**Kick-off: benchtop liquid handler for two-stage PCR**

Diagnostic laboratories still pipette two-stage PCR by hand, and contaminate samples doing it. We will build an automated, enclosed benchtop liquid handler. It sets up 24 reactions, runs the first amplification on its deck, and dilutes the products into a 384-well plate for a separate instrument.

**Volume and price:** 150 a year. It is a premium instrument, so reliability comes before cost.

**Must accept**
- Tip racks and 384-well plates to ANSI/SLAS: 127.76 x 85.48 mm, well mouths 3.1 mm.
- 200 µl tips, 50 mm long, 96 to a rack. They need 20 N to press on and 15 N to strip off. A run uses about 100.
- Three strips of eight 0.1 ml PCR tubes, and six 2 ml reagent tubes.

**Must do**
- Fill a 200 µl tip completely, and place its end within 0.5 mm of a well's centre.
- Notice missing liquid and clots.
- Cycle the samples up to 95 °C without drying them out.
- Hold tips for two runs. Used tips from one run must leave without opening the enclosure.
- Decontaminate the deck between runs without wiping.

**Limits**
- 600 mm wide, 700 deep, 480 high; 850 high when open. At most 30 kg.
- 230 V through an IEC C14 inlet, 200 W. IP20, indoors, 18 to 30 °C.

**Safety**
- IEC 61010-1.
- Motion and any harmful radiation stop before the enclosure has opened 10 mm. A single fault in this protection must not go unnoticed.
- The enclosure opens with at most 60 N, stays where it is let go, and survives a 90 N push when open.

We are an instrument maker with machining, sheet-metal, printing and electronics assembly in house. Regular suppliers offer moulding, casting, extrusion, forming, rubber, coating and heat treatment.

---

## What a run asks of the machine

The nozzle must reach three tip racks, the plate, the tube block, six reagents and a waste opening. Side by side these span about 343 mm in X and 249 mm in Y, so the axes get 360 and 257 mm. The largest process force is the 20 N that presses a tip on. The worst place for it is the front row of tips, far from any rear support.

One channel or eight? Eight would fill a strip in one move, but need 8 x 20 = 160 N to pick up tips. The barrel's 13 mm flange also does not fit a 9 mm pitch. With 24 samples, one channel is enough.

## An arm from behind a wall

A bridge on two side rails would fit in 600 mm, but its rails would lie beside open tubes and under the decontamination lamp. A moving deck would shake 24 open reactions and drag the cycler's 5 A leads. I choose a cantilevered arm: the X rails, belt and motor sit behind a bulkhead, and the arm reaches through it.

The price is leverage. At the front tip row, 20 N acts about 355 mm from the X rails, which is 7.1 N m. Two size 12 rails 80 mm apart take it as 89 N each.

The arm is an 80 x 40 x 5 mm aluminium channel. In bending it gives under 0.01 mm. Twist is worse, because the nozzle hangs about 90 mm from the shear centre. Over 300 mm, 1.8 N m turns an open section (J about 6,250 mm⁴) by 0.003 rad, or 0.3 mm at the nozzle. A closed tube would be far stiffer, but the open side lets in the belt, idler and rail. I accept this twist, which appears only while a tip is pressed on. The head's own weight adds a smaller one that changes with Y. Calibration takes that out: each machine is taught the place of a fitted tip at the front, middle and rear of the Y travel, and corrects between them.

The X beam, two 8 mm uprights and two cross beams form the rear frame. Paired dowels, one in a hole and one in a slot, fix the angles of uprights, beam, arm and head.

## Four motors against their loads

- **X:** about 3 kg reaching 400 mm/s in 0.1 s needs 12 N plus friction. A 0.42 N m stepper through 4:1 and a 100 mm-per-turn belt gives 95 N, and I count on half. Without the gearbox the load's inertia would be sixteen times higher at the rotor.
- **Y:** about 1.1 kg to 300 mm/s in 0.1 s needs 3.3 N plus friction. A 0.18 N m motor on a 40 mm-per-turn belt gives 28 N, 14 N rated.
- **Z:** pressing needs 20 N, less 3.6 N of the pipette's own weight. A 4 mm lead screw gives 21 N rated. There is no brake; friction and motor detent must hold the pipette when power is cut, which is to be tested, as this screw does not lock itself.
- **Plunger:** stripping takes 15 N plus 3.5 N of return spring, plus seal friction. A 1 mm lead screw gives 42 N rated and locks itself.

## Metering and stripping with one screw

A 2.99 mm piston moves 7.02 µl per millimetre, so 30 mm gives 211 µl. The next 5 mm push a rod and sleeve that strip the tip, which saves a fifth motor. Rod and screw lie 23.5 mm apart; a size 7 rail carries that moment, so the piston does not.

The piston is hardened stainless steel. Barrel and nozzle are turned stainless, the gland is bronze and the sleeve acetal. A pressure transducer on the barrel listens for liquid and clots.

With the pipette up, a fitted tip ends at 163 mm above the bench and the racked tips at 145 mm, so it passes over them by 18 mm.

## Heating 24 tubes without a lid

A heated lid would need its own drive, or a user's hand in mid-run. Instead the pipette covers each reaction with oil.

Two 40 mm thermoelectric modules sit between an aluminium well block and a finned sink. Four disc-spring stacks of 840 N press 3,200 mm² of module at 1.05 MPa, against a phenolic collar under the deck. The gasket above only seals. A foam baffle separates fresh air from warm. I estimate the sink at 74 °C in a 30 °C room, 11 K below its 85 °C cut-out.

## Tips out under a shut hood

A bin standing on the deck in this space would hold about 0.4 l and need the hood open. Ours is an open-bottomed chute into a drawer below the deck, which pulls out to the left. It should take about 140 tips. A light barrier halts the run before the heap reaches the chute. Pulling the drawer bares the chute with motors and lamp still live. A lock must hold it until the axes stand still, and two switches, in series with the hood's and compared like them, must cut motors and lamp.

## A hood that stays put and cuts power

The hood is 4 mm tinted acrylic, bent hot from sheet, with a flat front cemented on. A one-piece drawn hood would need a mould and thin at its corners. Four torque hinges give 10 N m against an estimated 7 N m of weight, so it stays where left. Lifting takes about 17 N m / 0.36 m = 47 N. Two slotted stays stop it at 90 degrees, and a 90 N push loads each with roughly 140 to 150 N. Bushed screws in slots and loose sockets let the acrylic grow.

An 8 W UV-C tube behind the upper window cleans the deck. An edge microswitch and a reed switch cut motors and lamp in series. The controller compares them at each opening, which exposes a stuck one.

## Made 150 times a year

Moulds and dies do not repay at this volume.

- Frame, outriggers, gantry and head pieces are mostly milled 6061, the hinge bar 7075. They want flat blocks, cutter-sized inside corners and seats cut in one set-up.
- Tray, panels, drawer and cable supports are 2 mm 5052, laser-cut and, except for the flat panels, bent or rolled. The rear cover, with over a thousand vent holes, is punched.
- Deck fittings are milled acetal.
- Head cover and waste chute are printed PA12, since both are hollow and rounded.

Bought in: motors, rails, belts, hinges, fans, 24 V supply, lamp, modules and sensors.

## Cables that roll

The gantry's flat 16-core cable rolls on a 50 mm radius in a shelf behind the X beam. The head's 6-core cable rolls on 43 mm along the arm. These are 50 and about 30 times their thickness. The head has its own controller, so six cores suffice.

## Building and servicing it

The deck carries everything. The rear frame is built aside and set on it, followed by lamp, bulkhead, arm and head. The cycler comes up from below, then tray, outriggers and feet close the base. Hood, rear cover and rear panel come last. Belts tighten at their idlers, Y from the front of the arm. Changing the air filter means taking off the rear panel and the rear cover. That would bare the mains terminals of inlet and supply to a finger, so insulated receptacles enclose the inlet's tabs, and a self-adhesive comb with 3.5 mm slots for the leads covers the supply's terminals.

## Check against the brief

- **Size:** met with the hood shut; 525.5 x 698 x 416 mm including side lips and outriggers, about 766 mm high when open. The hood's lower edge then swings out in front, and makes the machine 718.5 mm deep, and about 861 mm on the way up. Whether the 700 mm hold for that too must still be asked of the buyer. If they hold for the open hood at rest, outriggers 19 mm shorter still give 270 N x 0.295 m = 80 N m against a backward push; if for its swing as well, the hood itself must change.
- **Mass:** estimated 27.5 kg; to be weighed.
- **Labware, tubes, reagents:** met; four seats of 128.5 x 86.2 mm for the 127.76 x 85.48 mm footprint, 24 tube wells and six 11 mm reagent bores.
- **200 µl:** to be tested. The stroke displaces 211 µl, but the air between piston and liquid stretches a little under the liquid's weight.
- **Tip forces:** met on rated thrust; seal friction to be tested.
- **0.5 mm at the well:** to be tested. Gearbox play alone is 0.07 mm.
- **Liquid and clot detection:** to be tested.
- **95 °C, drying out, 18 to 30 °C room:** to be tested; the sink's margin is the weak spot.
- **Tips for two runs:** met, 288 for about 200. **Waste of one run:** estimated 140; to be tested. A full deck needs the drawer emptied on the way.
- **Decontamination:** to be tested; racks and chute cast shadows. The dose there must be worked out, and a second lamp added where it falls short.
- **Power:** to be tested. The modules take 120 W of the 200 W.
- **C14 inlet:** met. **IP20:** to be tested. **IEC 61010-1:** not met. There is no stop button, only the hood and the mains switch at the rear, and the block may be at 95 °C when the hood opens. A solenoid lock must hold the hood until the axes stand still and the block has cooled to that standard's touch limit, and a button at the front must stop the run.
- **Motion and radiation stopped before 10 mm:** not met without the locks on hood and drawer and the drawer's two switches. Power is cut by 5 mm, but no axis has a brake, and a moving gantry coasts on. **Single fault noticed:** not met until both locks report to the controller whether they hold; the switches would not show one that is stuck open. Still to be worked out are where each lock catches, how it is released when the power fails, what trips the drawer's switches, and where the button stands in plain sight, as the hood covers most of the front. The model below has neither these locks and switches nor the button, and each of them holds up its release.
- **Hood force, hold and 90 N push:** 47 N calculated; force, hold and strength to be tested, above all the acrylic at its corners. At 766 mm the push tips the machine with 69 N m. With the hood open I estimate the centre of gravity 0.06 m behind the case's middle. Feet under the rear posts, 0.264 m behind that middle, would resist with only 270 N x 0.204 m = 55 N m. Two outriggers, screwed to those posts through the tray, set the feet at 0.374 m, which gives 270 N x 0.314 m = 85 N m; this too is to be tested. From the side the push is not met: the feet stand only 0.158 m from the middle, and resist with 270 N x 0.158 m = 43 N m at most. All four must stand further out. At 0.285 m, which the 600 mm of width just allow, they give 77 N m, less up to 6 N m for the arm at one end of its travel. The 71 N m left are too close to 69 N m for an estimated mass; ballast low in the base, up to the 30 kg allowed, would make them 78 N m. The model below has neither these wider feet nor the ballast, and they hold up its release.
- **Cost:** not costed. **Reliability:** not shown; the life of piston seal, screw nuts and rolling cables is to be tested.

On the thermal board, like plugs for supply and modules could be swapped in assembly. The supply's plug must therefore have two poles and the modules' four, and the collar of each socket take only its own. The model shows the board bare, without these plugs and sockets yet.

design.py (build123d, millimetres) builds the pieces and their assembly, and ends with product, the parts list, where each made piece names the folder of its shop programs. Its other words: bodies: what moves as one, the first standing still; joins: how the copies of a body hold; joints: a tree, each at 0 in the pose drawn; holds_by: the pair that keeps a setting, or hand, or load; stops: copies that meet at the end of a range; loops: pins that close a linkage; couples: gears, screws, belts and cables; followers: pushed along until they touch; springs: their two ends; cables: drawn only; order: each copy with the way it comes from, and how far; show: about six seconds of the product at work; comes_out: pulls right out; along: threaded on before the wire is fixed; pushed: stays until it is moved on; yearly: how many are made in a year; spec: the ratings, loads, sizes and flows of such a product; drives: what moves each axis; tools: tool points with their payload; unit: two parts of one bought reducer or screw. Part 1 of 6:

FILE: design.py
"""RIDAXplore benchtop liquid handler: a single-channel pipette on a cantilevered X-Y-Z gantry, with a PCR cycler and a UV lamp, under a hinged hood.

Pieces that are used once are drawn in place, from the datum of the machine: the middle of the front face, on the bench.
Bought parts and pieces that repeat are drawn about their own origin.
"""
import math
from collections import namedtuple
from functools import cache

from build123d import *


PX, NX, PY, NY, PZ, NZ = (1, 0, 0), (-1, 0, 0), (0, 1, 0), (0, -1, 0), (0, 0, 1), (0, 0, -1)
SIDES = (-1, 1)

# ---------------------------------------------------------------- case
HALF, DEPTH = 260, 608  # half the width; length of the base
SHEET, BEND_R, PLAY = 2, 2, 0.3  # aluminium sheet, its inner bend radius, and the gap round an inset panel
INSET = HALF - SHEET - PLAY  # half the width of all that lies inside tray and cover
BASE_Z, DECK_Z, DECK_T, TRAY_R = 20, 90, 6, 65
UNDER_DECK, DECK_LIP = DECK_Z - DECK_T, 5
CAP_T, DISH, DISH_RIM, DISH_CORNER = 20, 10, 7, 4  # end cap, and the dish in its face
AIR_SLOT = (-195, -20, 69, 7)  # from x, to x, height of its middle, width
TRAY_SLOTS = [(x, 200) for x in range(-150, 31, 10)]  # the cycler's air leaves here
TRAY_SLOT = (40, 4)
BAFFLE_Y, BAFFLE_NOTCHES, BAFFLE_NOTCH = (167, 175), (-140, 205), (16, 10)  # parts the cycler's fresh air from its warm air; x, and width and depth, of the notches for leads
FEET = [(s * 158, y) for y in (40, DEPTH - 40) for s in SIDES]
RUBBER_FOOT_STUD_D = 30  # diameter at the product
RUBBER_FOOT_STUD_D2 = 25.2  # diameter at the floor
RUBBER_FOOT_STUD_H = 20  # height of the foot, without the stud
RUBBER_FOOT_STUD_STUD = 8  # stud thread: M
RUBBER_FOOT_STUD_L = 20  # stud length
RUBBER_FOOT_STUD_PLATE = 2  # plate thickness
POST_D, POST_THREADS = 20, (RUBBER_FOOT_STUD_L - SHEET, 10)  # how far stud and screw go in
OUTRIGGER_W, OUTRIGGER_Y, OUTRIGGER_Z = 30, (553, 640, DEPTH + PLAY, 693), (8, BASE_Z, 42)  # a lower limb under the tray, and an upper one behind it, over the foot
STANDS = FEET[:2] + [(x, OUTRIGGER_Y[3] - RUBBER_FOOT_STUD_D / 2) for x, _ in FEET[2:]]  # where the rubber feet stand; the rear ones are set back by the outriggers
HOOD_T, HOOD_TOP, HOOD_R, HOOD_Y0, HOOD_Y1, HOOD_OPEN = 4, 411, 60, -1, 358, 90
FLAP_HALF, FLAP_HIGH, FLAP_LOW, FLAP_STEP = 255, 61, 27, (28, 66)  # the front's skirt: short on the left, long on the right
COVER_Y0, COVER_Y1, COVER_Z0, COVER_TOP, COVER_R = 361, 610, 94, 416, 60
COVER_HOLE, COVER_POST_D = 3.8, 16
VENT_D, VENT_PITCH, VENT_STEP, VENT_COLUMNS, VENT_ROWS = 2.6, 6.4, 5.5, 21, 25
VENT_Y, VENT_Z = 516, 254  # middle of the field
KEY_HOLE_D, KEY_HOLES = 4, [(1, 4), (1, 20)]  # column and row of two larger holes, in front of the filter's screws
STRIP_W, STRIP_Y, STRIP_TOP = 10, (431, 581), 104
LIP_Y0, LIP_T, LIP_TOP, LIP_GROOVE = 458, 2, 98, 3.5  # the strip's outer lip; the cover's lower edge stands in the groove behind it
STRIP_X1, LIP_X0, LIP_RISE = HALF - (SHEET + LIP_GROOVE) / 2, HALF - (SHEET - LIP_GROOVE) / 2, LIP_TOP - COVER_Z0 + PLAY
PANEL_Y = 604  # rear panel
PANEL_SLOTS, PANEL_SLOT = [(x, z) for x in range(-120, 121, 12) for z in (280, 340)], (48, 4)
FASCIA_Y, FASCIA_HALF, FASCIA_TOP, FASCIA_R = 360, 247, 397, 40
BULKHEAD_Y = FASCIA_Y + SHEET
GATE_HALF, GATE_Z0, GATE_Z1 = 221, 110, 256  # the opening that the arm runs in
WINDOW_HALF, WINDOW_Z0, WINDOW_Z1 = 146, 309, 362  # the lamp's window
CORNER_IN, CORNER_R, CORNER_ENDS = (230, 379), 34, (162, 328)  # the plates on the fascia's corners: their inner edge, its radius, and where they end
PLATE_FACE = FASCIA_Y - SHEET
BRACKET_Y, BRACKET_X0, BRACKET_IN, BRACKET_R = (339, 351), 169, (246, 379), 13  # the hood's brackets: their inner end, and their inner edge, which passes the head by 2 at its furthest
HOOD_FLOAT, BRACKET_TAIL, BRACKET_CRANK, BRACKET_RELIEF = 1, 3.5, 5, 1.7  # how far each wall may lie in or out; the tail that carries the stay, and the crank above it
HOOD_SOCKET_Y, HOOD_SOCKET_Z, HOOD_SOCKET_T = (315, PLATE_FACE - 2), (333, HOOD_TOP - HOOD_R), 9  # the block in which a bracket holds the wall
HOOD_SOCKET_BRIDGE, HOOD_SOCKET_R, HOOD_SOCKET_PLAY = 2.5, 6, 0.1
HOOD_SOCKET_X = HALF - HOOD_T - HOOD_SOCKET_T

# ---------------------------------------------------------------- rear frame
UPRIGHT_X, UPRIGHT_T, UPRIGHT_Y0, UPRIGHT_TOP = 232, 8, BULKHEAD_Y + SHEET, 397
UPRIGHT_MID = UPRIGHT_X + UPRIGHT_T / 2
UPRIGHT_WINDOWS = [(380, 424, 112, 372), (462, 586, 112, 180), (462, 586, 328, 374)]
CROSS_W, CROSS_T, CROSS_TOP, CROSS_Z = 30, 14, 400, 392  # the last: the line of the screws that go into it
CROSS_Y = (UPRIGHT_Y0 + CROSS_W / 2, PANEL_Y - CROSS_W / 2)
HINGE_L, HINGE_T, HINGE_K, HINGE_PIN, HINGE_SPLIT, HINGE_PITCH = 50, 6, 13, 6, 31, 30
HINGE_Y, HINGE_Z, HINGE_X = 354, CROSS_TOP + HINGE_K / 2, (-135, -45, 45, 135)
HINGE_NOTCH = HINGE_Y - 8
BAR_HALF, BAR_END, BAR_Y0, BAR_Z0, BAR_LANDS = 200, 163, 327.5, 391, (-90, 0, 90)
HOOD_WASHER_T, HOOD_SLOT, BUSH_D = 0.8, (9, 6.1), 6  # the roof's slots, and the bushes in them and in the stays
STAY_PIVOT, STAY_PIN = (345, 318), (372, 277)  # depth and height, on the shut hood's bracket and on the upright; the open stay pulls on a lever of 65
STAY_T, STAY_W, STAY_NECK, STAY_PLAY, STAY_GATE = 2, 11, 6, 0.3, (6, 272, 306)  # the last: its slot in the bulkhead, width and from, to height
STAY_X, STAY_BUSH_L, STAY_WASHER_T = BRACKET_IN[0] + BRACKET_TAIL + STAY_PLAY, STAY_T + 2 * STAY_PLAY, 0.8
LAMP_HALF, LAMP_BACK, LAMP_Z0, LAMP_AT = 175, 402, 303, (0, 382, 350)
LAMP_D, LAMP_L, HOLDER_T = 16, 288, 8
FAN_AT, FILTER_T = (520, 254), 12
HOLDER_EYE, SIDE_HOLDERS, BACK_HOLDERS = 5.5, [(UPRIGHT_X, y, 383) for y in (505, 425)], [(x, LAMP_BACK, 375) for x in (150, 0, -150)]  # keep the lamp's leads out of the gantry's way
INLET_AT, PSU_AT, BALLAST_AT = (-180, PANEL_Y + SHEET, 190), (-78, 520, DECK_Z), (120, 449, 160)
PSU_L, PSU_W, PSU_H = 215, 115, 30
GROMMET_AT, GROMMET_HOLE = (60, 474), 18
MAGNET_AT, SWITCH_AT, SWITCH_D, SWITCH_L = (HALF - HOOD_T, 350, 254), (249, 353, 249), 5, 25  # the reed's nose stands 1.5 from the magnet's face
EDGE_CASE, EDGE_HOLES, EDGE_TAB = (27.8, 15.9, 10.3), (22.2, 10.3), (8, 0.5, 4.8)  # V3 microswitch, under the deck at the hood's closing edge
EDGE_COMMON, EDGE_POLES, EDGE_PLUNGER, EDGE_PLUNGER_TOP = -9, (-1.5, 4.5), 6.3, 10.85  # where its tabs and its plunger lie
EDGE_HINGE, EDGE_LEVER, EDGE_LEVER_RISE = (-11.5, 8.2), (50, 0.5, 4.4), 0.4
EDGE_PRESSED, EDGE_FREE, EDGE_STOP = 2, 6.89, 0.09  # the lever's slope: as the shut hood holds it, at rest, and at most
EDGE_AT, EDGE_BLOCK = (217, 63, 68), (32, 10, 25)
TONGUE_AT, TONGUE_Z, TONGUE_L, TONGUE_NOSE = (251, 60), (93, 99), 30, 5.5  # carries the striker, a screw that presses the lever straight down
STRIKER_Z = 79  # the striker's head, as set: 1.6 of the lever's 5.8 are left
TONGUE_NOTCH = (244, 41, 68)  # in the deck: from x, from y, to y

# ---------------------------------------------------------------- bought guides, motors and belts
Rail = namedtuple("Rail", "width high waist pitch sink top gap block_w block_l steel_l along across deep thread")
RAIL_12 = Rail(12, 8, 10, 25, 4.5, 13, 3, 27, 45.4, 32.4, 20, 20, 3.5, 3)
RAIL_9 = Rail(9, 6.5, 7.4, 20, 3.5, 10, 2, 20, 39.9, 29.9, 16, 15, 3, 3)
RAIL_7 = Rail(7, 4.8, 5.8, 15, 2.3, 8, 1.5, 17, 22.5, 13.5, 8, 12, 2.5, 2)
RAIL_SEAT = 0.5  # how deep the Y and Z rails lie in their seats
Motor = namedtuple("Motor", "side length pitch thread deep pilot pilot_h shaft reach corner encoder")
X_MOTOR = Motor(42.3, 40, 31, 3, 4.5, 22, 2, 5, 22, 4.5, 12)
X_GEARBOX, X_RATIO = X_MOTOR._replace(shaft=8, reach=24, encoder=0), 4  # the gantry's 3 kg then load the rotor with 9 times its own inertia
Y_MOTOR = Motor(35, 34, 26, 3, 4, 22, 2, 5, 22, 4, 10)
Z_MOTOR = Motor(28, 28, 23, 2.5, 3.5, 22, 2, 6, 118, 2.5, 8)
P_MOTOR = Z_MOTOR._replace(shaft=5, reach=54, encoder=0)
Belt = namedtuple("Belt", "pitch width back land depth root tip")
T5, GT2 = Belt(5, 10, 0.5, 0.5, 1.2, 2.65, 1.8), Belt(2, 6, 0.38, 0.25, 0.75, 1.3, 0.6)
TEETH = 20  # on every pulley
BUFFER_D, BUFFER_L, BUFFER_STUD = 10, 18, 6
SPACER_D, STANDOFF_H, STANDOFF_STUD, BOARD_T, CABLE_D = 8, 8, 5, 1.6, 6

# ---------------------------------------------------------------- X axis
X_RANGE = (-358, 2)
BEAM_Y, BEAM_T, BEAM_Z0, BEAM_Z1, SEAT = 436, 8, 184, 296, 1
BEAM_BACK = BEAM_Y + BEAM_T
X_RAIL_Z, X_RAIL_MID, X_RAIL_L = (200, 280), 10, 420
BEAM_MID = sum(X_RAIL_Z) / 2
DRIVE_T, DRIVE_Z0, DRIVE_Z1 = 5, 92, 196
DRIVE_BACK = BEAM_BACK + DRIVE_T
X_BELT_Y, X_BELT_Z, IDLER_X, X_CENTRES = 430, 145, -207, 417.5
X_MOTOR_X = IDLER_X + X_CENTRES
IDLER_D, IDLER_W, IDLER_FLANGE, IDLER_TREAD, IDLER_EYE, IDLER_RIB = 40, 14, 1.5, 28.4, 14, 2
BEARING_BORE, BEARING_D, BEARING_W = 5, 16, 5  # 625
IDLER_SEAT = BEARING_D - 0.08
TENSIONER_X, TENSIONER_W, TENSIONER_T, X_TAKE_UP = (IDLER_X - 14, IDLER_X + 42), 16, 6, 6
TENSIONER_SCREWS = (IDLER_X + 24, IDLER_X + 36)  # beside the idler, between the two runs of the belt
CARRIAGE_X, CARRIAGE_W, CARRIAGE_T, CARRIAGE_Z0, CARRIAGE_Z1 = 186, 50, 8, 168, 320
CARRIAGE_BACK = BEAM_Y + SEAT - RAIL_12.top
CARRIAGE_Y = CARRIAGE_BACK - CARRIAGE_T
X_JAW, X_JAW_Z0, X_JAW_SPLIT, X_JAW_BED = (169.5, 191.5), 155, 161.4, 159.1
X_JAW_GAP, X_JAW_GROOVE = 0.9, 2.6  # both a little under the belt's web and teeth
X_FLAG, X_HOME = 196, 197.5  # the flag cuts the beam 1.5 before the stop, and still cuts it there
SHELF_X, SHELF_Z, SHELF_Y1 = (-228, 34), 252, 492  # the trough that the gantry's flat cable rolls in, on a radius of 50
MAST_X, MAST_Z0, MAST_TOP, MAST_Y1 = (172, 202), 302, 356, 488
LOOP_Y, LOOP_X, CLIP_REACH, GANTRY_CLIP_Z = 468, (20, 196), 9, 305  # the middle of that cable, and its clamps on shelf and mast
TROUGH_WEB, TROUGH_LIP = 28, 14  # how far a trough's web hangs under its floor, and its lip stands over it
Ribbon = namedtuple("Ribbon", "cores width thick pitch")  # flat cable, and the screws of its clamps
X_RIBBON, Y_RIBBON = Ribbon(16, 20.4, 1, 28), Ribbon(6, 12, 1.4, 17)
CLAMP_W, CLAMP_H, CLAMP_END = 8, 4, 3.5

# ---------------------------------------------------------------- Y axis
Y_RANGE = (-235, 22)
ARM_X0, ARM_X1, ARM_Y0, ARM_Z0, ARM_Z1, ARM_WALL = 171, 211, 40, 165, 245, 5  # channel 80 x 40 x 5, its open side
WEB_X, ARM_Y1, ARM_CAP_T = ARM_X1 - ARM_WALL, CARRIAGE_Y - 0.5, 12
ROOT_Y, ROOT_Z0 = 394, 176
Y_RAIL_Y, Y_RAIL_Z, Y_RAIL_L = 225, 225, 320
Y_BELT_X, Y_BELT_Z, Y_IDLER_Y, Y_CENTRES, Y_TAKE_UP = 188, 182.5, 61, 315, 4
Y_MOTOR_Y, Y_IDLER_W = Y_IDLER_Y + Y_CENTRES, 9
Y_SEAT_X, Y_SEAT_RUN_OUT = WEB_X + RAIL_SEAT, 7
SLIDE_W, SLIDE_Y, SLIDE_Z = 32, (52, 68), (170.2, 177)  # the tensioner that carries the idler
SLIDE_SCREW_Z, SLIDE_SCREW_PITCH, CAP_RELIEF = 174, 8, (3, 189)  # the arm cap is so much thinner below this height
Y_HOME, Y_FLAG_Z, Y_BUFFER_X, Y_CABLE_Z = 345.5, 196, 177, 210
TROUGH_X1, TROUGH_Y, TROUGH_Z = 248, (58, 214), 212  # the trough that the head's flat cable rolls in, on a radius of 43
Y_LOOP_X, Y_LOOP_Y = 229.5, (202, 309)  # the middle of that cable, and its clamps on trough and head

# ---------------------------------------------------------------- head
NOZZLE_X, NOZZLE_Y, NOZZLE_Z = 133, 305, 206
Z_RANGE, Z_LEAD, PLUNGER_RANGE, PLUNGER_LEAD, EJECT = (-100, 1), 4, (-2, 35), 1, 5  # tips are picked up at -68; only short ones are taken lower than -73
HEAD_X, HEAD_Y, HEAD_Z, HEAD_WALL = (114, 214), (NOZZLE_Y - 62, NOZZLE_Y + 23), (254, 372), 2  # the rim passes 3 over the head of the Y idler's axle
HEAD_CORNER, HEAD_EDGE = 8, 6
HEAD_VENTS, HEAD_VENT = [(x, NOZZLE_Y + y) for x in (*range(125, 158, 8), *range(179, 204, 8)) for y in (-37, -2)], (28, 3)
HEAD_GATE = (NOZZLE_Y - 1, 16, 267)  # where bracket and cable leave the cover: middle, width, and the height of its round end's centre
CABLE_BRACKET_X, CABLE_BRACKET_Y = (217, 242), (NOZZLE_Y - 29, NOZZLE_Y - 6, NOZZLE_Y + 11)  # its upright; the end of its foot, its web, and the end of its flange
CABLE_BRACKET_Z, CABLE_BRACKET_TOP = (254, 270), 298
PLATE_X0, PLATE_X1 = 163, 169
PLATE_Y, PLATE_Z = (NOZZLE_Y - 59, NOZZLE_Y + 18), (250, HEAD_Z[1] - HEAD_WALL)
PLATE_FOOT_Y, PLATE_FOOT_Z = (NOZZLE_Y - 8, NOZZLE_Y + 40), (208, 244)
PLATE_WINDOWS = [(NOZZLE_Y - 54, NOZZLE_Y - 38, 268, 283), (NOZZLE_Y - 39, NOZZLE_Y - 21, 339, 357)]  # for the leads of the pipette, and of the Z drive
LOOM_Y, LOOM_R, LOOM_Z = NOZZLE_Y - 13, 18, (308, 260)  # the pipette's leads hang in a loop between a clip on the pipette and one on the plate
SADDLE_Y, SADDLE_Z, Y_BLOCK_Y = (NOZZLE_Y, NOZZLE_Y + 49), (208, 239), NOZZLE_Y + 22
SADDLE_X1, SADDLE_LIP = Y_SEAT_X - RAIL_12.top, 2.5
Y_JAW_Y, Y_JAW_Z, Y_JAW_X, Y_JAW_BED = (NOZZLE_Y + 3, NOZZLE_Y + 35), (177, 200), (181.2, 187), 182.7
Y_JAW_GAP, Y_JAW_GROOVE = 0.6, 1.2  # both a little under the belt's web and teeth
Z_RAIL_Y, Z_RAIL_Z, Z_RAIL_L, Z_BLOCK_Z = NOZZLE_Y + 4, 286, 142, 335
Z_SEAT_X, Z_SCREW = PLATE_X0 + RAIL_SEAT, (NOZZLE_X, NOZZLE_Y - 44)
Z_BRACKET_X0, Z_BRACKET_HALF, Z_BRACKET_Z = 118, 15, (323, 329)
Z_NUT_D, Z_NUT_FLANGE, Z_NUT_T, Z_NUT_PITCH = 10, 21, 3, 15
BODY_X0, BARREL_SHELF_X0, BODY_BACK, BODY_X1 = 119, 124, 148, Z_SEAT_X - RAIL_9.top
BODY_Y, BODY_TOP = (NOZZLE_Y - 28, NOZZLE_Y + 20), 352
NUT_ARM_Z, MOTOR_SHELF_Z, BARREL_SHELF_Z, BARREL_SHELF_Y = (314, 322), (333, 338), (258, 282), NOZZLE_Y - 8
MOTOR_SHELF_Y1, SENSOR_SHELF_Y0, SENSOR_SHELF_Z = NOZZLE_Y + 1.5, NOZZLE_Y + 5, (BODY_TOP - 4, BODY_TOP)
LEAD_HOLE, LEAD_HOLE_D, KEY_WAY_D = (LOOM_Y - 1, 322), 10, 3.5
BARREL_PROBE_AT = (NOZZLE_X + 7.6, BARREL_SHELF_Y, 276)
P_SCREW = (NOZZLE_X, NOZZLE_Y - 13)
P_RAIL_Y, P_RAIL_Z, P_RAIL_L, P_BLOCK_Z, P_RIB = Z_RAIL_Y + RAIL_9.across / 2, 313, 60, 329.5, (1, 42)  # the rail lies against a rib: its height and length
CROSSHEAD_W, CROSSHEAD_Y, CROSSHEAD_Z = 2 * (BODY_BACK - RAIL_7.top - NOZZLE_X), (P_SCREW[1] - 7, BODY_Y[1]), (321, 331)
P_NUT_D, P_NUT_PITCH = 8, 1  # the thread that holds the nut in the crosshead
HEEL_Y0, HEEL_TOP = P_RAIL_Y - RAIL_7.block_w / 2, 337  # the crosshead's taller part, which is screwed to the rail's block
SENSOR_D, SENSOR_L, SENSOR_PITCH, SENSOR_GAP = 4, 22, 0.5, 0.2  # at the stop; each sees its target 0.8 before that
PISTON_D, PISTON_UNDER, PISTON_L, PISTON_Z0 = 3, 0.01, 63, 267
BARREL_D, BARREL_FLANGE, BARREL_STEM, BARREL_BORE, BARREL_Z0, BARREL_TOP = 11, 13, 8, 3.3, 224, 281.8
FLANGE_Z0, SEAL_FLOOR, SEAL_CORD, SEAL_BORE, PORT_Z = 255, 269.8, 1.2, 5, 264
SEAL_MOUTH, SEAL_STEP, SEAL_LEAD = 5.8, 274, 20  # the cone that leads the seal into its seat: its width, its height in the barrel, and its angle, which the piston's ends have too
FOLLOWER_H, FOLLOWER_PLAY, PISTON_LEAD = 3, 0.1, 0.8
SEAL_SPRING_D, SEAL_SPRING_WIRE, SEAL_SPRING_L, SEAL_SPRING_FREE = 4.8, 0.5, 7, 10.5  # holds the seal on its floor with 5 N
SEAL_SPRING_Z = SEAL_FLOOR + SEAL_CORD + FOLLOWER_H
GLAND_D, GLAND_H, GLAND_THREAD, GLAND_PITCH, GLAND_NOSE = 13, 4, 8, 0.75, 276.3  # M8 x 0.75, whose core the seal passes by 0.9
GLAND_IN, NOZZLE_IN, PORT_D = 6.5, 6.5, 3  # the threads in the barrel
PORT_FLAT, PORT_FLAT_W, PORT_STUD = 4.9, 6, 3.5  # the seat of the transducer's washer: its distance from the axis, and its width; the transducer's thread
CONE_TIP, CONE_D, CONE_L, NOZZLE_COLLAR, NOZZLE_STUB, NOZZLE_BORE, WASHER_T = 4.2, 5, 8, 7.6, 5, 2, 0.5
WASHER_D, WASHER_LAND, NOZZLE_RELIEF = 7.5, 0.3, 1.3  # the nozzle's washer, the land that centres it clear of the sleeve, and the thread's relief
NOZZLE_MOUTH = (2.5, 15)  # the wider part of its bore: diameter and depth
SLEEVE_D, SLEEVE_TIP, SLEEVE_Z0, SLEEVE_DISC, SLEEVE_DISC_T = 11.4, 8.4, 214, 30, 9
ROD_Y, SPRING_SEAT, SPRING_D, SPRING_WIRE, SPRING_FREE = NOZZLE_Y + 10.5, 268, 5.6, 0.5, 26
ROD_HEAD_Z = BARREL_SHELF_Z[1] + EJECT
TIP_L, TIP_COLLAR, TIP_COLLAR_L, TIP_SEAT = 50, 6.6, 16, 7

# ---------------------------------------------------------------- deck
SBS_L, SBS_W, SBS_R, WELL_PITCH = 127.76, 85.48, 3.2, 9  # ANSI/SLAS 1-2004 and 4-2004
SEAT_L, SEAT_W, SEAT_R = 128.5, 86.2, 1.8  # takes the largest footprint of ANSI/SLAS 1, 128.26 x 85.98, with its sharpest corners, R1.6
RACK_X, RACK_Y, RACK_PITCH, RACK_H, WAFER_T = 78.6, 199, 93, 36, 3
RACKS = [(RACK_X, RACK_Y + k * RACK_PITCH) for k in (-1, 0, 1)]
LOCATOR_W, LOCATOR_H, LOCATOR_LUG, LOCATOR_LEAD, LOCATOR_OFF = 11, 10, 11, 2, SEAT_L / 2 + 6
NEST_AT, NEST_DEPTH, NEST_LEAD, PCR_PLATE_H = (-62.5, 125), 2.5, 1.5, 10.4
CYCLER_X, CYCLER_Y, CYCLER_PITCH = -184, 116, (26, 92)
FRAME_X, FRAME_Y, FRAME_TOP, FRAME_WINDOW = (-209, -140), (46, 186), 107, (29, 74)
LEDGE_X, LEDGE_Y1, LEDGE_TOP = (-129, -112), 70, 100  # the frame's step: how far it reaches beside the plate and in front of it
FINGER_ROOM, FINGER_FLOOR = 108, 98  # the window's upper part is longer, so that finger and thumb take a strip by its ends
REAGENT_WELLS, REAGENT_D, REAGENT_DEPTH = [(-154, y) for y in range(76, 157, 16)], 11, 12  # for 2 mL tubes
BOSS, BLOCK_BASE, BLOCK_Z = (28, 73), (42, 81), (78, 82, 102)
WELLS = [(CYCLER_X + i * WELL_PITCH, CYCLER_Y + (j - 3.5) * WELL_PITCH) for i in (-1, 0, 1) for j in range(8)]
WELL_D, WELL_CONE, WELL_RELIEF, WELL_DEPTH = 5.6, 17.5, 3.1, 10  # the cone of a 0.1 mL PCR tube
WELL_TAPER = 2 * math.tan(math.radians(WELL_CONE / 2))
TUBE_L, TUBE_PROUD, PELTIER, PROBE = 15.5, 6, (40, 4), (2, 12)
SINK_W, SINK_L, SINK_Z, FIN_T, FINS = 60, 100, (26, 66, 74), 1.3, 12  # the fins reach down to the tray, which so keeps the air between them
SINK_FAN_Z, SINK_FAN_SIDE = 50, 50
GASKET, GASKET_T, GASKET_SEAT, GASKET_GRIP = (36, 80), 2.5, 2, 0.2  # the frame squeezes the gasket by a fifth; it is stretched round the block
GASKET_ROOM = 2.5  # all round it in its seat, for the rubber to bulge into
COLLAR_W, COLLAR_PLAY = 38, 0.2
STACK_D, STACK_BORE, STACK_H, STACK_CONE, STACK_WASHER_T = 8, 4.2, 3.3, 0.05, 0.8  # eight disc springs, 3.6 high when free; four such stacks press the modules with 3.3 kN, or 1 MPa
STACK_Z, STACK_ROOM, STACK_TOP = DECK_Z - 2, 9.6, 96  # their seat in the deck, and their room in deck and frame
PLINTH_X, PLINTH_Y, PLINTH_TOP = (-251, -185), (230, 350), 111
SOCKET_X, SOCKET_Y, SOCKET_TOP = (-247, -190), (245, 345), 140
GUARD_T, GUARD_Y0, GUARD_TOP, GUARD_R, GUARD_HOOK = 10, 253, 234, 28, (8, 5)
BIN_X, BIN_Y, BIN_Z, BIN_WALL, BIN_R = (-236.5, -193.5), (250.5, 336.5), (DECK_Z, 205), 2, 7
BIN_GATE, BIN_EAR = (NOZZLE_Y - 3, 20, 156), (341, 157, 16)  # where the tip passes in; the finger grip
BIN_PLAY, BIN_KEY_R = 0.5, 15  # one corner is rounder, so that the bin goes in only with its gate toward the deck
DRAWER_X1, DRAWER_Y, DRAWER_Z, DRAWER_PLAY = -40, (224, 364), (BASE_Z + SHEET, UNDER_DECK - 0.5), 0.5  # the used tips fall through the bin into this
RAMP_X0, RAMP_ANGLE, SEAM = -237, 45, 0.2  # the ramp's upper end and its slope; the gap that a folded corner leaves to be welded
FRONT_ARC, DRAWER_GRIP = 74, (70, 18, 25)  # how far the drawer's front follows the tray's curve; length and width of its grip, and where on that curve it lies
GUIDE_X0, GUIDE_W, GUIDE_T, CATCH_D, CATCH_T = -225, 10, 20, 8, 3
CATCH_AT, DRAWER_SILL = (DRAWER_X1, DRAWER_Y[1] - 13, UNDER_DECK - GUIDE_T / 2), 12  # where it passes under the bin, the drawer's back is so much lower, and pinches no tip
LEVEL_AT, LEVEL_D, LEVEL_L, LEVEL_PITCH = (-205, DRAWER_Y[1] + DRAWER_PLAY, 71), 8, 40, 1  # a light barrier across the crest of the heap
LEVEL_WINDOW, REFLECTOR = 6, (14, 14, 0.4)  # its reflector rides in the drawer, so that a missing drawer reads as a full one

# ---------------------------------------------------------------- circuit boards: place, size, and where each plug sits
Board = namedtuple("Board", "plane length width plugs")
MAIN = Board(Plane((111, 553, DECK_Z + STANDOFF_H), PX, PZ), 160, 100, {
    "supply": (-72, -20), "usb": (-40, 43), "x motor": (48, -43), "x encoder": (64, -30), "x home": (30, -43), "gantry": (-2, -42),
    "hood": (-18.5, -43), "reed": (72, -8), "uv": (-52, -43), "fan": (72, 14), "thermal": (-34, -43), "drawer": (17, -43)})
THERMAL = Board(Plane((0, DRIVE_BACK + STANDOFF_H, 155), NX, PY), 100, 60, {
    "supply": (42, 0), "main": (-42, 10), "peltier": (-4, -1), "probe": (-42, -8), "fan": (-30, -23)})
ARM = Board(Plane((CARRIAGE_X, CARRIAGE_Y - STANDOFF_H, 275), PX, NY), 50, 50, {
    "gantry": (0, 14), "head": (10, 1), "y motor": (-12, 1), "y encoder": (-9, -11), "y home": (9, -11)})
HEAD = Board(Plane((PLATE_X1 + STANDOFF_H, NOZZLE_Y - 20, 323), PY, PX), 72, 76, {
    "bus": (20, -21), "z motor": (-19, -31), "p motor": (-4, -31), "z encoder": (-21, -21), "z home": (9, -31), "p home": (20, -31), "pressure": (-8, -21),
    "barrel": (3, -21)})
BOARD_EDGE, BOARD_HOLE = 4, 3.2


def board_holes(board):
    return [(i * (board.length / 2 - BOARD_EDGE), j * (board.width / 2 - BOARD_EDGE)) for i in SIDES for j in SIDES]


def on_board(board, spot, above=0.0):
    return tuple(board.plane.from_local_coords((*spot, above)))


def square(pitch, other=None):
    return [(i * pitch / 2, j * (other or pitch) / 2) for i in SIDES for j in SIDES]


def rail_holes(rail, length):
    count = int((length - 2) // rail.pitch) + 1
    return [(k - (count - 1) / 2) * rail.pitch for k in range(count)]


def middle(span):
    return (span[0] + span[1]) / 2


# ---------------------------------------------------------------- fasteners: standard, thread, length, the way the head faces, where the heads bear
Screws = namedtuple("Screws", "kind d length way points")
CAP, BUTTON, SUNK, SET, DOWEL = "ISO4762", "ISO7380", "ISO10642", "ISO4026", "ISO2338"
PITCH = {2: 0.4, 2.5: 0.45, 3: 0.5, 4: 0.7, 5: 0.8, 6: 1, 8: 1.25}
CLEAR = {2: 2.4, 2.5: 2.9, 3: 3.4, 4: 4.5, 5: 5.5, 8: 9}
CAP_HEAD, KEY = {2: 3.8, 2.5: 4.5, 3: 5.5, 4: 7, 5: 8.5}, {2: 1.5, 2.5: 2, 3: 2.5, 4: 3, 5: 4, 8: 6}
NUT_FLATS, DOWEL_FIT = {3: 5.5, 4: 7, 5: 8}, {2: 0.03, 3: -0.02, 4: -0.03}  # across flats; the hole that holds a dowel is reamed over size to bond it, under size to press it
PIN_SLOT, PIN_PLAY = 0.6, 0.03  # the second dowel of a pair stands in a slot: so much longer than wide, and so much wider than the dowel
COUNTERBORE, SUNK_HEAD = {2.5: 5.2, 3: 6.2, 4: 7.8}, 2.24
UPRIGHT_OUT = UPRIGHT_X + UPRIGHT_T
BOARDS = {"Main": MAIN, "Thermal": THERMAL, "Arm": ARM, "Head": HEAD}
FRAME_HOLES = [(BEAM_Y + BEAM_T / 2, BEAM_MID + s * 28) for s in SIDES] + [(y + s * 8, CROSS_Z) for y in CROSS_Y for s in SIDES]
COVER_POSTS, LUG_T = [(s * 190, y) for y in CROSS_Y for s in SIDES], 0.8
TAB_Y, PLUG_TOP = 8, 19  # an earth tab's blade, from its screw; the top of the receptacle on it
INLET_PLUG_L = 15  # the insulated receptacles on the inlet's tabs
FIX = {
    "Post screw": Screws(SUNK, 5, 16, PZ, [(x, y, DECK_Z) for x, y in FEET]),
    "Outrigger screw": Screws(SUNK, 8, 30, NZ, [(x, y, OUTRIGGER_Z[0]) for x, y in FEET[2:]]),
    "Cap screw": Screws(SUNK, 4, 16, PZ, [(x, y, DECK_Z) for y in (15, DEPTH - 15) for x in (-248, -140, 140, 248)]),
    "Upright screw": Screws(CAP, 4, 16, NZ, [(s * UPRIGHT_MID, y, UNDER_DECK) for s in SIDES for y in (372, 445, 578)]),
    "Upright dowel": Screws(DOWEL, 4, 12, NZ, [(s * UPRIGHT_MID, y, UNDER_DECK) for s in SIDES for y in (410, 545)]),
    "Left frame screw": Screws(BUTTON, 4, 16, NX, [(-UPRIGHT_OUT, y, z) for y, z in FRAME_HOLES]),
    "Right frame screw": Screws(BUTTON, 4, 16, PX, [(UPRIGHT_OUT, y, z) for y, z in FRAME_HOLES]),
    "Left beam dowel": Screws(DOWEL, 4, 16, NX, [(-UPRIGHT_OUT, BEAM_Y + BEAM_T / 2, BEAM_MID + s * 14) for s in SIDES]),
    "Right beam dowel": Screws(DOWEL, 4, 16, PX, [(UPRIGHT_OUT, BEAM_Y + BEAM_T / 2, BEAM_MID + s * 14) for s in SIDES]),
    "X rail screw": Screws(CAP, 3, 8, NY, [(X_RAIL_MID + x, BEAM_Y + SEAT - RAIL_12.high + RAIL_12.sink, z) for z in X_RAIL_Z for x in rail_holes(RAIL_12, X_RAIL_L)]),
    "Drive plate screw": Screws(CAP, 4, 12, PY, [(x, DRIVE_BACK, 190) for x in (-202, -77, 73, 198)]),
    "X motor screw": Screws(CAP, 3, 8, NY, [(X_MOTOR_X + u, BEAM_BACK, X_BELT_Z + v) for u, v in square(X_MOTOR.pitch)]),
    "X pulley screw": Screws(SET, 4, 8, NZ, [(X_MOTOR_X, X_BELT_Y + 10.5, X_BELT_Z - 11.5)]),
    "Tensioner screw": Screws(BUTTON, 4, 10, NY, [(x, BEAM_BACK, X_BELT_Z) for x in TENSIONER_SCREWS]),
    "X idler axle": Screws(CAP, 5, 30, NY, [(IDLER_X, X_BELT_Y + IDLER_W / 2 - 2 * BEARING_W - IDLER_RIB, X_BELT_Z)]),
    "X home screw": Screws(CAP, 3, 8, NY, [(X_HOME, BEAM_Y - 3, BEAM_MID + s * 9.5) for s in SIDES]),
    "X flag": Screws(DOWEL, 2, 14, PY, [(X_FLAG, CARRIAGE_BACK + 7, BEAM_MID)]),
    "X block screw": Screws(CAP, 3, 8, NY, [(CARRIAGE_X + u, CARRIAGE_Y + 3, z + v) for z in X_RAIL_Z for u, v in square(RAIL_12.along)]),
    "X jaw screw": Screws(CAP, 3, 20, NZ, [(middle(X_JAW) + s * 6, CARRIAGE_Y + CARRIAGE_T / 2, X_JAW_Z0) for s in SIDES]),
    "Root screw": Screws(CAP, 4, 25, NY, [(CARRIAGE_X, ROOT_Y + 4.5, z) for z in (183, 200, 233)]),
    "Root dowel": Screws(DOWEL, 3, 16, NY, [(176, CARRIAGE_BACK - 16, z) for z in (182, 235)]),
    "Mast screw": Screws(CAP, 3, 8, PY, [(middle(MAST_X) + s * 8, CARRIAGE_BACK + SHEET, 311) for s in SIDES]),
    "Shelf screw": Screws(BUTTON, 4, 8, PY, [(x, BEAM_BACK + SHEET, SHELF_Z - 20) for x in (-185, -90, 10)]),
    "Shelf clamp screw": Screws(CAP, 3, 10, PZ, [(LOOP_X[0], LOOP_Y + s * X_RIBBON.pitch / 2, SHELF_Z + CLAMP_H) for s in SIDES]),
    "Mast clamp screw": Screws(CAP, 3, 10, NZ, [(LOOP_X[1], LOOP_Y + s * X_RIBBON.pitch / 2, MAST_TOP - SHEET - CLAMP_H) for s in SIDES]),
    "Gantry clip screw": Screws(BUTTON, 4, 8, PX, [(CARRIAGE_X + CARRIAGE_W / 2 + 2, CARRIAGE_Y + CARRIAGE_T / 2, GANTRY_CLIP_Z)]),
    "Arm screw": Screws(CAP, 4, 14, PX, [(ARM_X1, y, z) for y in (400, 410) for z in (191, 224)]),
    "Arm dowel": Screws(DOWEL, 4, 12, PX, [(ARM_X1, 405, z) for z in (181, 234)]),
    "Arm clip screw": Screws(BUTTON, 4, 6, PX, [(ARM_X1 + 2, y, Y_CABLE_Z - CLIP_REACH) for y in (270, 325)]),
    "Trough screw": Screws(BUTTON, 4, 6, PX, [(ARM_X1 + SHEET, y, TROUGH_Z - 20) for y in (86, 186)]),
    "Trough clamp screw": Screws(CAP, 3, 10, PZ, [(Y_LOOP_X + s * Y_RIBBON.pitch / 2, Y_LOOP_Y[0], TROUGH_Z + CLAMP_H) for s in SIDES]),
    "Head clamp screw": Screws(CAP, 3, 10, PZ, [(Y_LOOP_X + s * Y_RIBBON.pitch / 2, Y_LOOP_Y[1], CABLE_BRACKET_TOP + CLAMP_H) for s in SIDES]),
    "Upper arm cap screw": Screws(SUNK, 3, 12, PZ, [(Y_BELT_X, ARM_Y0 + (ARM_CAP_T - CAP_RELIEF[0]) / 2, ARM_Z1)]),
    "Lower arm cap screw": Screws(SUNK, 3, 12, NZ, [(Y_BELT_X, ARM_Y0 + (ARM_CAP_T - CAP_RELIEF[0]) / 2, ARM_Z0)]),
    "Y rail screw": Screws(CAP, 3, 8, NX, [(Y_SEAT_X - RAIL_12.high + RAIL_12.sink, Y_RAIL_Y + y, Y_RAIL_Z) for y in rail_holes(RAIL_12, Y_RAIL_L)]),
    "Y motor screw": Screws(CAP, 3, 8, PZ, [(Y_BELT_X + u, Y_MOTOR_Y + v, ARM_Z0 + ARM_WALL) for u, v in square(Y_MOTOR.pitch)]),
    "Y pulley screw": Screws(SET, 3, 5, NX, [(Y_BELT_X - 7, Y_MOTOR_Y, Y_BELT_Z - 8)]),
    "Y idler axle": Screws(CAP, 5, 80, PZ, [(Y_BELT_X, Y_IDLER_Y, ARM_Z1 + 1)]),
    "Y pull screw": Screws(CAP, 3, 20, NY, [(Y_BELT_X + s * 1.5 * SLIDE_SCREW_PITCH, ARM_Y0, SLIDE_SCREW_Z) for s in SIDES]),
    "Y lock screw": Screws(SET, 3, 12, NY, [(Y_BELT_X + s * 0.5 * SLIDE_SCREW_PITCH, ARM_Y0, SLIDE_SCREW_Z) for s in SIDES]),
    "Y home screw": Screws(CAP, 3, 8, NX, [(WEB_X - 3, Y_HOME, Y_FLAG_Z + s * 9.5) for s in SIDES]),
    "Y flag": Screws(DOWEL, 2, 18, PX, [(WEB_X - 6, middle(Y_JAW_Y), Y_FLAG_Z)]),
    "Y jaw screw": Screws(CAP, 3, 14, NX, [(PLATE_X1 + 3.5, middle(Y_JAW_Y) + s * 10, 192) for s in SIDES]),
    "Head screw": Screws(CAP, 3, 30, NX, [(PLATE_X0 + 3.5, Y_BLOCK_Y + u, Y_RAIL_Z + v) for u, v in square(RAIL_12.along)]),
    "Head dowel": Screws(DOWEL, 3, 12, NX, [(PLATE_X0 + 1, Z_RAIL_Y, 216), (PLATE_X0 + 1, PLATE_FOOT_Y[1] - 4, Y_RAIL_Z)]),
    "Z rail screw": Screws(CAP, 3, 8, NX, [(Z_SEAT_X - RAIL_9.high + RAIL_9.sink, Z_RAIL_Y, Z_RAIL_Z + z) for z in rail_holes(RAIL_9, Z_RAIL_L - 10)]),
    "Z stop screw": Screws(CAP, 3, 6, NX, [(PLATE_X0, Z_RAIL_Y - 7.5, Z_BLOCK_Z + Z_RANGE[0] - RAIL_9.block_l / 2 - CAP_HEAD[3] / 2 - 0.05)]),
    "Z bracket screw": Screws(CAP, 3, 12, PX, [(PLATE_X1, Z_SCREW[1] + s * 5.5, middle(Z_BRACKET_Z)) for s in SIDES]),
    "Z bracket dowel": Screws(DOWEL, 3, 12, PX, [(PLATE_X1, Z_SCREW[1] + s * 11.5, middle(Z_BRACKET_Z)) for s in SIDES]),
    "Z motor screw": Screws(CAP, 2.5, 6, NZ, [(Z_SCREW[0] + u, Z_SCREW[1] + v, Z_BRACKET_Z[1] - 3) for u, v in square(Z_MOTOR.pitch)]),
    "Z nut screw": Screws(CAP, 2.5, 10, NZ, [(Z_SCREW[0] + s * Z_NUT_PITCH / 2, Z_SCREW[1], NUT_ARM_Z[0] - Z_NUT_T) for s in SIDES]),
    "Body screw": Screws(CAP, 3, 5, NX, [(BODY_BACK + 3.2, Z_RAIL_Y + u, Z_BLOCK_Z + v) for u, v in square(RAIL_9.across, RAIL_9.along)]),
    "Plunger motor screw": Screws(CAP, 2.5, 8, NZ, [(P_SCREW[0] + u, P_SCREW[1] + v, MOTOR_SHELF_Z[0]) for u, v in square(P_MOTOR.pitch)]),
    "Plunger rail screw": Screws(CAP, 2, 6, NX, [(BODY_BACK - RAIL_7.high + RAIL_7.sink, P_RAIL_Y, P_RAIL_Z + z) for z in rail_holes(RAIL_7, P_RAIL_L)]),
    "Crosshead screw": Screws(CAP, 2, 16, NX, [(NOZZLE_X - CROSSHEAD_W / 2, P_RAIL_Y + u, P_BLOCK_Z + v) for u, v in square(RAIL_7.across, RAIL_7.along)]),
    "Pipette clip screw": Screws(BUTTON, 4, 6, PX, [(BODY_X1 + 2, LOOM_Y - CLIP_REACH, LOOM_Z[0])]),
    "Plate clip screw": Screws(BUTTON, 4, 6, NX, [(PLATE_X0 - 2, LOOM_Y - 2 * LOOM_R + CLIP_REACH, LOOM_Z[1])]),
    "Cable bracket screw": Screws(CAP, 3, 8, PX, [(PLATE_X1 + SHEET, CABLE_BRACKET_Y[0] + y, middle(CABLE_BRACKET_Z)) for y in (5, 13)]),
    "Piston screw": Screws(SET, 3, 4, NX, [(NOZZLE_X - PISTON_D / 2 - 4, NOZZLE_Y, middle(CROSSHEAD_Z))]),
    "Ejector rod": Screws(CAP, 4, 45, PZ, [(NOZZLE_X, ROD_Y, ROD_HEAD_Z)]),
    "Head cover screw": Screws(BUTTON, 3, 8, PZ, [((PLATE_X0 + PLATE_X1) / 2, NOZZLE_Y + y, HEAD_Z[1]) for y in (-45, 5)]),
    "Bulkhead screw": Screws(BUTTON, 4, 10, NY, [(s * UPRIGHT_MID, BULKHEAD_Y, 120) for s in SIDES]),
    "Fascia screw": Screws(BUTTON, 4, 12, NY, [(s * 85, FASCIA_Y, CROSS_Z) for s in SIDES]),
    "Fascia side screw": Screws(BUTTON, 4, 8, NY, [(s * 210, FASCIA_Y, 331) for s in SIDES]),
    "Corner screw": Screws(BUTTON, 4, 16, NY, [(s * x, PLATE_FACE, z) for s in SIDES for x, z in ((UPRIGHT_MID, 335), (170, CROSS_Z))]),
    "Lamp housing screw": Screws(CAP, 3, 20, PZ, [(s * 100, 383, CROSS_TOP) for s in SIDES]),
    "Lamp holder screw": Screws(BUTTON, 3, 8, PY, [(s * (LAMP_L + HOLDER_T) / 2, LAMP_BACK, LAMP_AT[2]) for s in SIDES]),
    "Fixed leaf screw": Screws(SUNK, 5, 16, PZ, [(x + s * HINGE_PITCH / 2, HINGE_Y + HINGE_PITCH / 2, CROSS_TOP + HINGE_T) for x in HINGE_X for s in SIDES]),
    "Moving leaf screw": Screws(SUNK, 5, 12, PZ, [(x + s * HINGE_PITCH / 2, HINGE_Y - HINGE_PITCH / 2, CROSS_TOP + HINGE_T) for x in HINGE_X for s in SIDES]),
    "Hood screw": Screws(BUTTON, 4, 16, PZ, [(x + s * 9, middle((BAR_Y0, HINGE_NOTCH)), HOOD_TOP + HOOD_WASHER_T) for x in BAR_LANDS for s in SIDES]),
    "Hood bracket screw": Screws(CAP, 4, 20, NY, [(s * x, BAR_Y0, 398.5) for s in SIDES for x in (175, 193)]),
    "Left stay screw": Screws(BUTTON, 4, 6, NX, [(-STAY_X - STAY_T - STAY_PLAY, *STAY_PIVOT)]),
    "Right stay screw": Screws(BUTTON, 4, 6, PX, [(STAY_X + STAY_T + STAY_PLAY, *STAY_PIVOT)]),
    "Left stay pin": Screws(BUTTON, 4, 20, NX, [(-STAY_X - STAY_T - STAY_PLAY - STAY_WASHER_T, *STAY_PIN)]),
    "Right stay pin": Screws(BUTTON, 4, 20, PX, [(STAY_X + STAY_T + STAY_PLAY + STAY_WASHER_T, *STAY_PIN)]),
    "Striker": Screws(CAP, 4, 25, NZ, [(*TONGUE_AT, STRIKER_Z + 4)]),
    "Edge switch screw": Screws(CAP, 3, 16, NY, [(EDGE_AT[0] + s * EDGE_HOLES[0] / 2, EDGE_AT[1] - EDGE_CASE[2], EDGE_AT[2] - s * EDGE_HOLES[1] / 2) for s in SIDES]),
    "Switch block screw": Screws(CAP, 3, 30, NZ, [(EDGE_AT[0] + s * 5, EDGE_AT[1] + EDGE_BLOCK[1] / 2, UNDER_DECK - EDGE_BLOCK[2]) for s in SIDES]),
    "Fan screw": Screws(CAP, 4, 50, PX, [(UPRIGHT_OUT + FILTER_T, FAN_AT[0] + u, FAN_AT[1] + v) for u, v in square(105)]),
    "Supply screw": Screws(CAP, 4, 10, NZ, [(PSU_AT[0] + u, PSU_AT[1] + v, UNDER_DECK) for u, v in square(150, 50)]),
    "Earth screw": Screws(BUTTON, 4, 6, PZ, [(-212, y, DECK_Z + LUG_T) for y in (466, 492, 556, 578)]),  # supply, inlet, cover, rear panel
    "Ballast screw": Screws(CAP, 3, 6, PY, [(BALLAST_AT[0] + s * 40, DRIVE_BACK + 2, BALLAST_AT[2]) for s in SIDES]),
    "Panel screw": Screws(BUTTON, 4, 10, PY, [(s * UPRIGHT_MID, PANEL_Y + SHEET, z) for s in SIDES for z in (120, 335)]),
    "Inlet screw": Screws(BUTTON, 3, 8, PY, [(INLET_AT[0] + s * 20, INLET_AT[1] + 3, INLET_AT[2]) for s in SIDES]),
    "Cover screw": Screws(SUNK, 3, 8, PZ, [(x, y, COVER_TOP) for x, y in COVER_POSTS]),
    "Cover post screw": Screws(CAP, 3, 20, NZ, [(x, y, CROSS_TOP - CROSS_T) for x, y in COVER_POSTS]),
    "Strip screw": Screws(CAP, 3, 20, PZ, [(s * (STRIP_X1 - STRIP_W / 2), middle(STRIP_Y) + t * 65, STRIP_TOP) for s in SIDES for t in SIDES]),
    "Locator screw": Screws(SUNK, 3, 16, PZ, [(RACK_X + s * LOCATOR_OFF, y, DECK_Z + LOCATOR_H) for s in SIDES for _, y in RACKS]),

    "Cycler screw": Screws(BUTTON, 4, 30, PZ, [(CYCLER_X + u, CYCLER_Y + v, STACK_Z + STACK_H + 2 * STACK_WASHER_T) for u, v in square(*CYCLER_PITCH)]),
    "Cycler frame screw": Screws(CAP, 3, 16, PZ, [(x, y, FRAME_TOP - 6) for x in (FRAME_X[0] + 8, FRAME_X[1] - 8) for y in (FRAME_Y[0] + 8, FRAME_Y[1] - 8)]),
    "Sink fan screw": Screws(CAP, 3, 20, PY, [(CYCLER_X + s * 20, CYCLER_Y + SINK_L / 2 + 15, SINK_FAN_Z + 20) for s in SIDES]),
    "Guard screw": Screws(SUNK, 5, 70, NZ, [(SOCKET_X[0] + GUARD_T / 2, y, UNDER_DECK) for y in (268, 328)]),
    "Drawer guide screw": Screws(SUNK, 3, 16, PZ, [(x, y + s * (DRAWER_PLAY + GUIDE_W / 2), DECK_Z) for x in (-185, DRAWER_X1 + GUIDE_W / 2) for y, s in zip(DRAWER_Y, SIDES)]),
    **{f"{name} board screw": Screws(CAP, 3, 6, tuple(b.plane.z_dir), [on_board(b, p, BOARD_T) for p in board_holes(b)]) for name, b in BOARDS.items()},
}
X_STOPS = Screws(None, 4, BUFFER_STUD, NY, [(CARRIAGE_X + X_RANGE[k] + s * (CARRIAGE_W + BUFFER_D) / 2, BEAM_Y, BEAM_MID) for k, s in enumerate(SIDES)])
FRONT_BUFFER = Screws(None, 4, BUFFER_STUD, PY, [(Y_BUFFER_X, ARM_Y0 + ARM_CAP_T, Y_RAIL_Z)])
REAR_BUFFER = Screws(None, 4, BUFFER_STUD, NY, [(Y_BUFFER_X, ROOT_Y, Y_RAIL_Z)])
Z_SENSOR = Screws(None, SENSOR_D, SENSOR_L, PZ, [(BODY_X1 - SENSOR_D / 2, Z_SCREW[1], NUT_ARM_Z[1] + Z_RANGE[1] + SENSOR_GAP + SENSOR_L)])  # looks down on the nut's arm
P_SENSOR = Screws(None, SENSOR_D, SENSOR_L, PZ, [(NOZZLE_X - 5, BODY_Y[1] - 4, HEEL_TOP - PLUNGER_RANGE[0] + SENSOR_GAP + SENSOR_L)])  # looks down on the crosshead
PANEL_STUD = Screws(None, 4, 10, PY, [(-212, PANEL_Y + SHEET, 146)])  # flush earth studs
COVER_STUD = Screws(None, 4, 10, PZ, [(-170, 555, COVER_TOP)])
STANDOFFS = {name: Screws(None, 3, STANDOFF_STUD, tuple(b.plane.z_dir), [on_board(b, p, -STANDOFF_H) for p in board_holes(b)]) for name, b in BOARDS.items()}

# ================================================================ features
UP, DOWN = (Align.CENTER, Align.CENTER, Align.MIN), (Align.CENTER, Align.CENTER, Align.MAX)
CUT = Mode.SUBTRACT


def facing(point, way, along=None):
    """A place whose z points that way."""
    return Location(Plane(origin=point, x_dir=along or (PY if abs(way[0]) > 0.5 else PX), z_dir=way))


def front(y):
    """The sketch plane at y, in which x is x and y is the height; it looks forward."""
    return Plane((0, y, 0), PX, NY)


def side(x):
    """The sketch plane at x, in which x is the depth and y the height; it looks to the right."""
    return Plane((x, 0, 0), PY, PX)


def level(z):
    return Plane.XY.offset(z)


def block(xs, ys, zs, mode=Mode.ADD):
    with Locations((middle(xs), middle(ys), middle(zs))):
        Box(abs(xs[1] - xs[0]), abs(ys[1] - ys[0]), abs(zs[1] - zs[0]), mode=mode)


def patch(us, vs, radius=0.0, mode=Mode.ADD):
    """A rectangle in the open sketch, from its two spans."""
    with Locations((middle(us), middle(vs))):
        if radius:
            RectangleRounded(abs(us[1] - us[0]), abs(vs[1] - vs[0]), radius, mode=mode)
        else:
            Rectangle(abs(us[1] - us[0]), abs(vs[1] - vs[0]), mode=mode)


def about(centre, size):
    return centre - size / 2, centre + size / 2


def corners(sketch, *spots):
    """The corners of the open sketch that lie at these spots."""
    return [min(sketch.vertices(), key=lambda v: math.dist((v.X, v.Y), spot)) for spot in spots]


def bore(points, way, d, depth):
    with Locations(*[facing(p, way) for p in points]):
        Cylinder(d / 2, depth, align=DOWN, mode=CUT)


def sunk(screws, by):
    """Points on the screws' axes, so far under their heads."""
    return [tuple(Vector(p) - Vector(screws.way) * by) for p in screws.points]


def drilled(points, way, d, depth):
    """A blind hole that ends in the drill's point."""
    bore(points, way, d, depth)
    with Locations(*[facing(Vector(p) - Vector(way) * depth, tuple(-Vector(way))) for p in points]):
        Cone(d / 2, 0, 0.3 * d, align=UP, mode=CUT)


def lead_in(points, way, d, size=0.5):
    """A chamfer round the mouth of a bore."""
    with Locations(*[facing(p, way) for p in points]):
        Cone(d / 2, d / 2 + size, size, align=DOWN, mode=CUT)


def screws_of(item):
    return FIX[item] if isinstance(item, str) else item


def clearance(*sets, recess=False):
    """Clearance holes for these screws, countersunk if they need it, and counterbored if their heads are recessed."""
    for s in map(screws_of, sets):
        bore(s.points, s.way, CLEAR[s.d], s.length + 1)
        if recess:
            bore(sunk(s, -8), s.way, COUNTERBORE[s.d], 8)
        if s.kind == SUNK:
            rim = SUNK_HEAD * s.d / 2
            with Locations(*[facing(p, s.way) for p in s.points]):
                Cone(s.d / 2, rim, rim - s.d / 2, align=DOWN, mode=CUT)


def tapped(*sets, through=False):
    """Tapped holes for these screws; a blind one is threaded 1 past the tip and drilled three pitches further."""
    for s in map(screws_of, sets):
        bore(s.points, s.way, s.d, s.length + (8 if through else 1))
        if not through:
            drilled(s.points, s.way, s.d - PITCH[s.d], s.length + 1 + 3 * PITCH[s.d])


def reamed(*sets, through=True, holds=False):
    for s in map(screws_of, sets):
        d = s.d + DOWEL_FIT[s.d] * holds
        if through:
            bore(sunk(s, -20), s.way, d, s.length + 40)
        else:
            drilled(s.points, s.way, d, s.length + 2)


def located(name, blind=False):
    """Where pairs of dowels slip in: a reamed hole for the first, and for the second a slot that points at it, so that their distance may be off.
    A blind slot ends 1 beyond its dowel.
    """
    s = FIX[name]
    reamed(s._replace(points=s.points[::2]))
    for first, second in zip(s.points[::2], s.points[1::2]):
        with BuildSketch(Plane(Vector(second) + Vector(s.way) * (1 if blind else 20), Vector(second) - Vector(first), s.way)) as slot:
            SlotCenterToCenter(PIN_SLOT, s.d + PIN_PLAY)
        extrude(slot.sketch, -(s.length + 20), mode=CUT)


def turned(profile):
    """Revolves a closed outline of (diameter, z) about z, into the open part."""
    with BuildSketch(Plane.XZ) as section:
        Polygon(*[(d / 2, z) for d, z in profile], align=None)
    revolve(section.sketch, Axis.Z)


def arch(half, z0, top, radius, mode=Mode.ADD):
    """The case's section in the open sketch: square below, with two round shoulders. Upside down if top lies under z0."""
    way = math.copysign(1, top - z0)
    patch((-half, half), (z0, top - way * radius), mode=mode)
    patch((radius - half, half - radius), (z0, top), mode=mode)
    with BuildSketch(mode=Mode.PRIVATE) as shoulders:
        with Locations(*[(s * (half - radius), top - way * radius) for s in SIDES]):
            Circle(radius)
        patch((-half, half), (z0, top), mode=Mode.INTERSECT)
    add(shoulders.sketch, mode=mode)
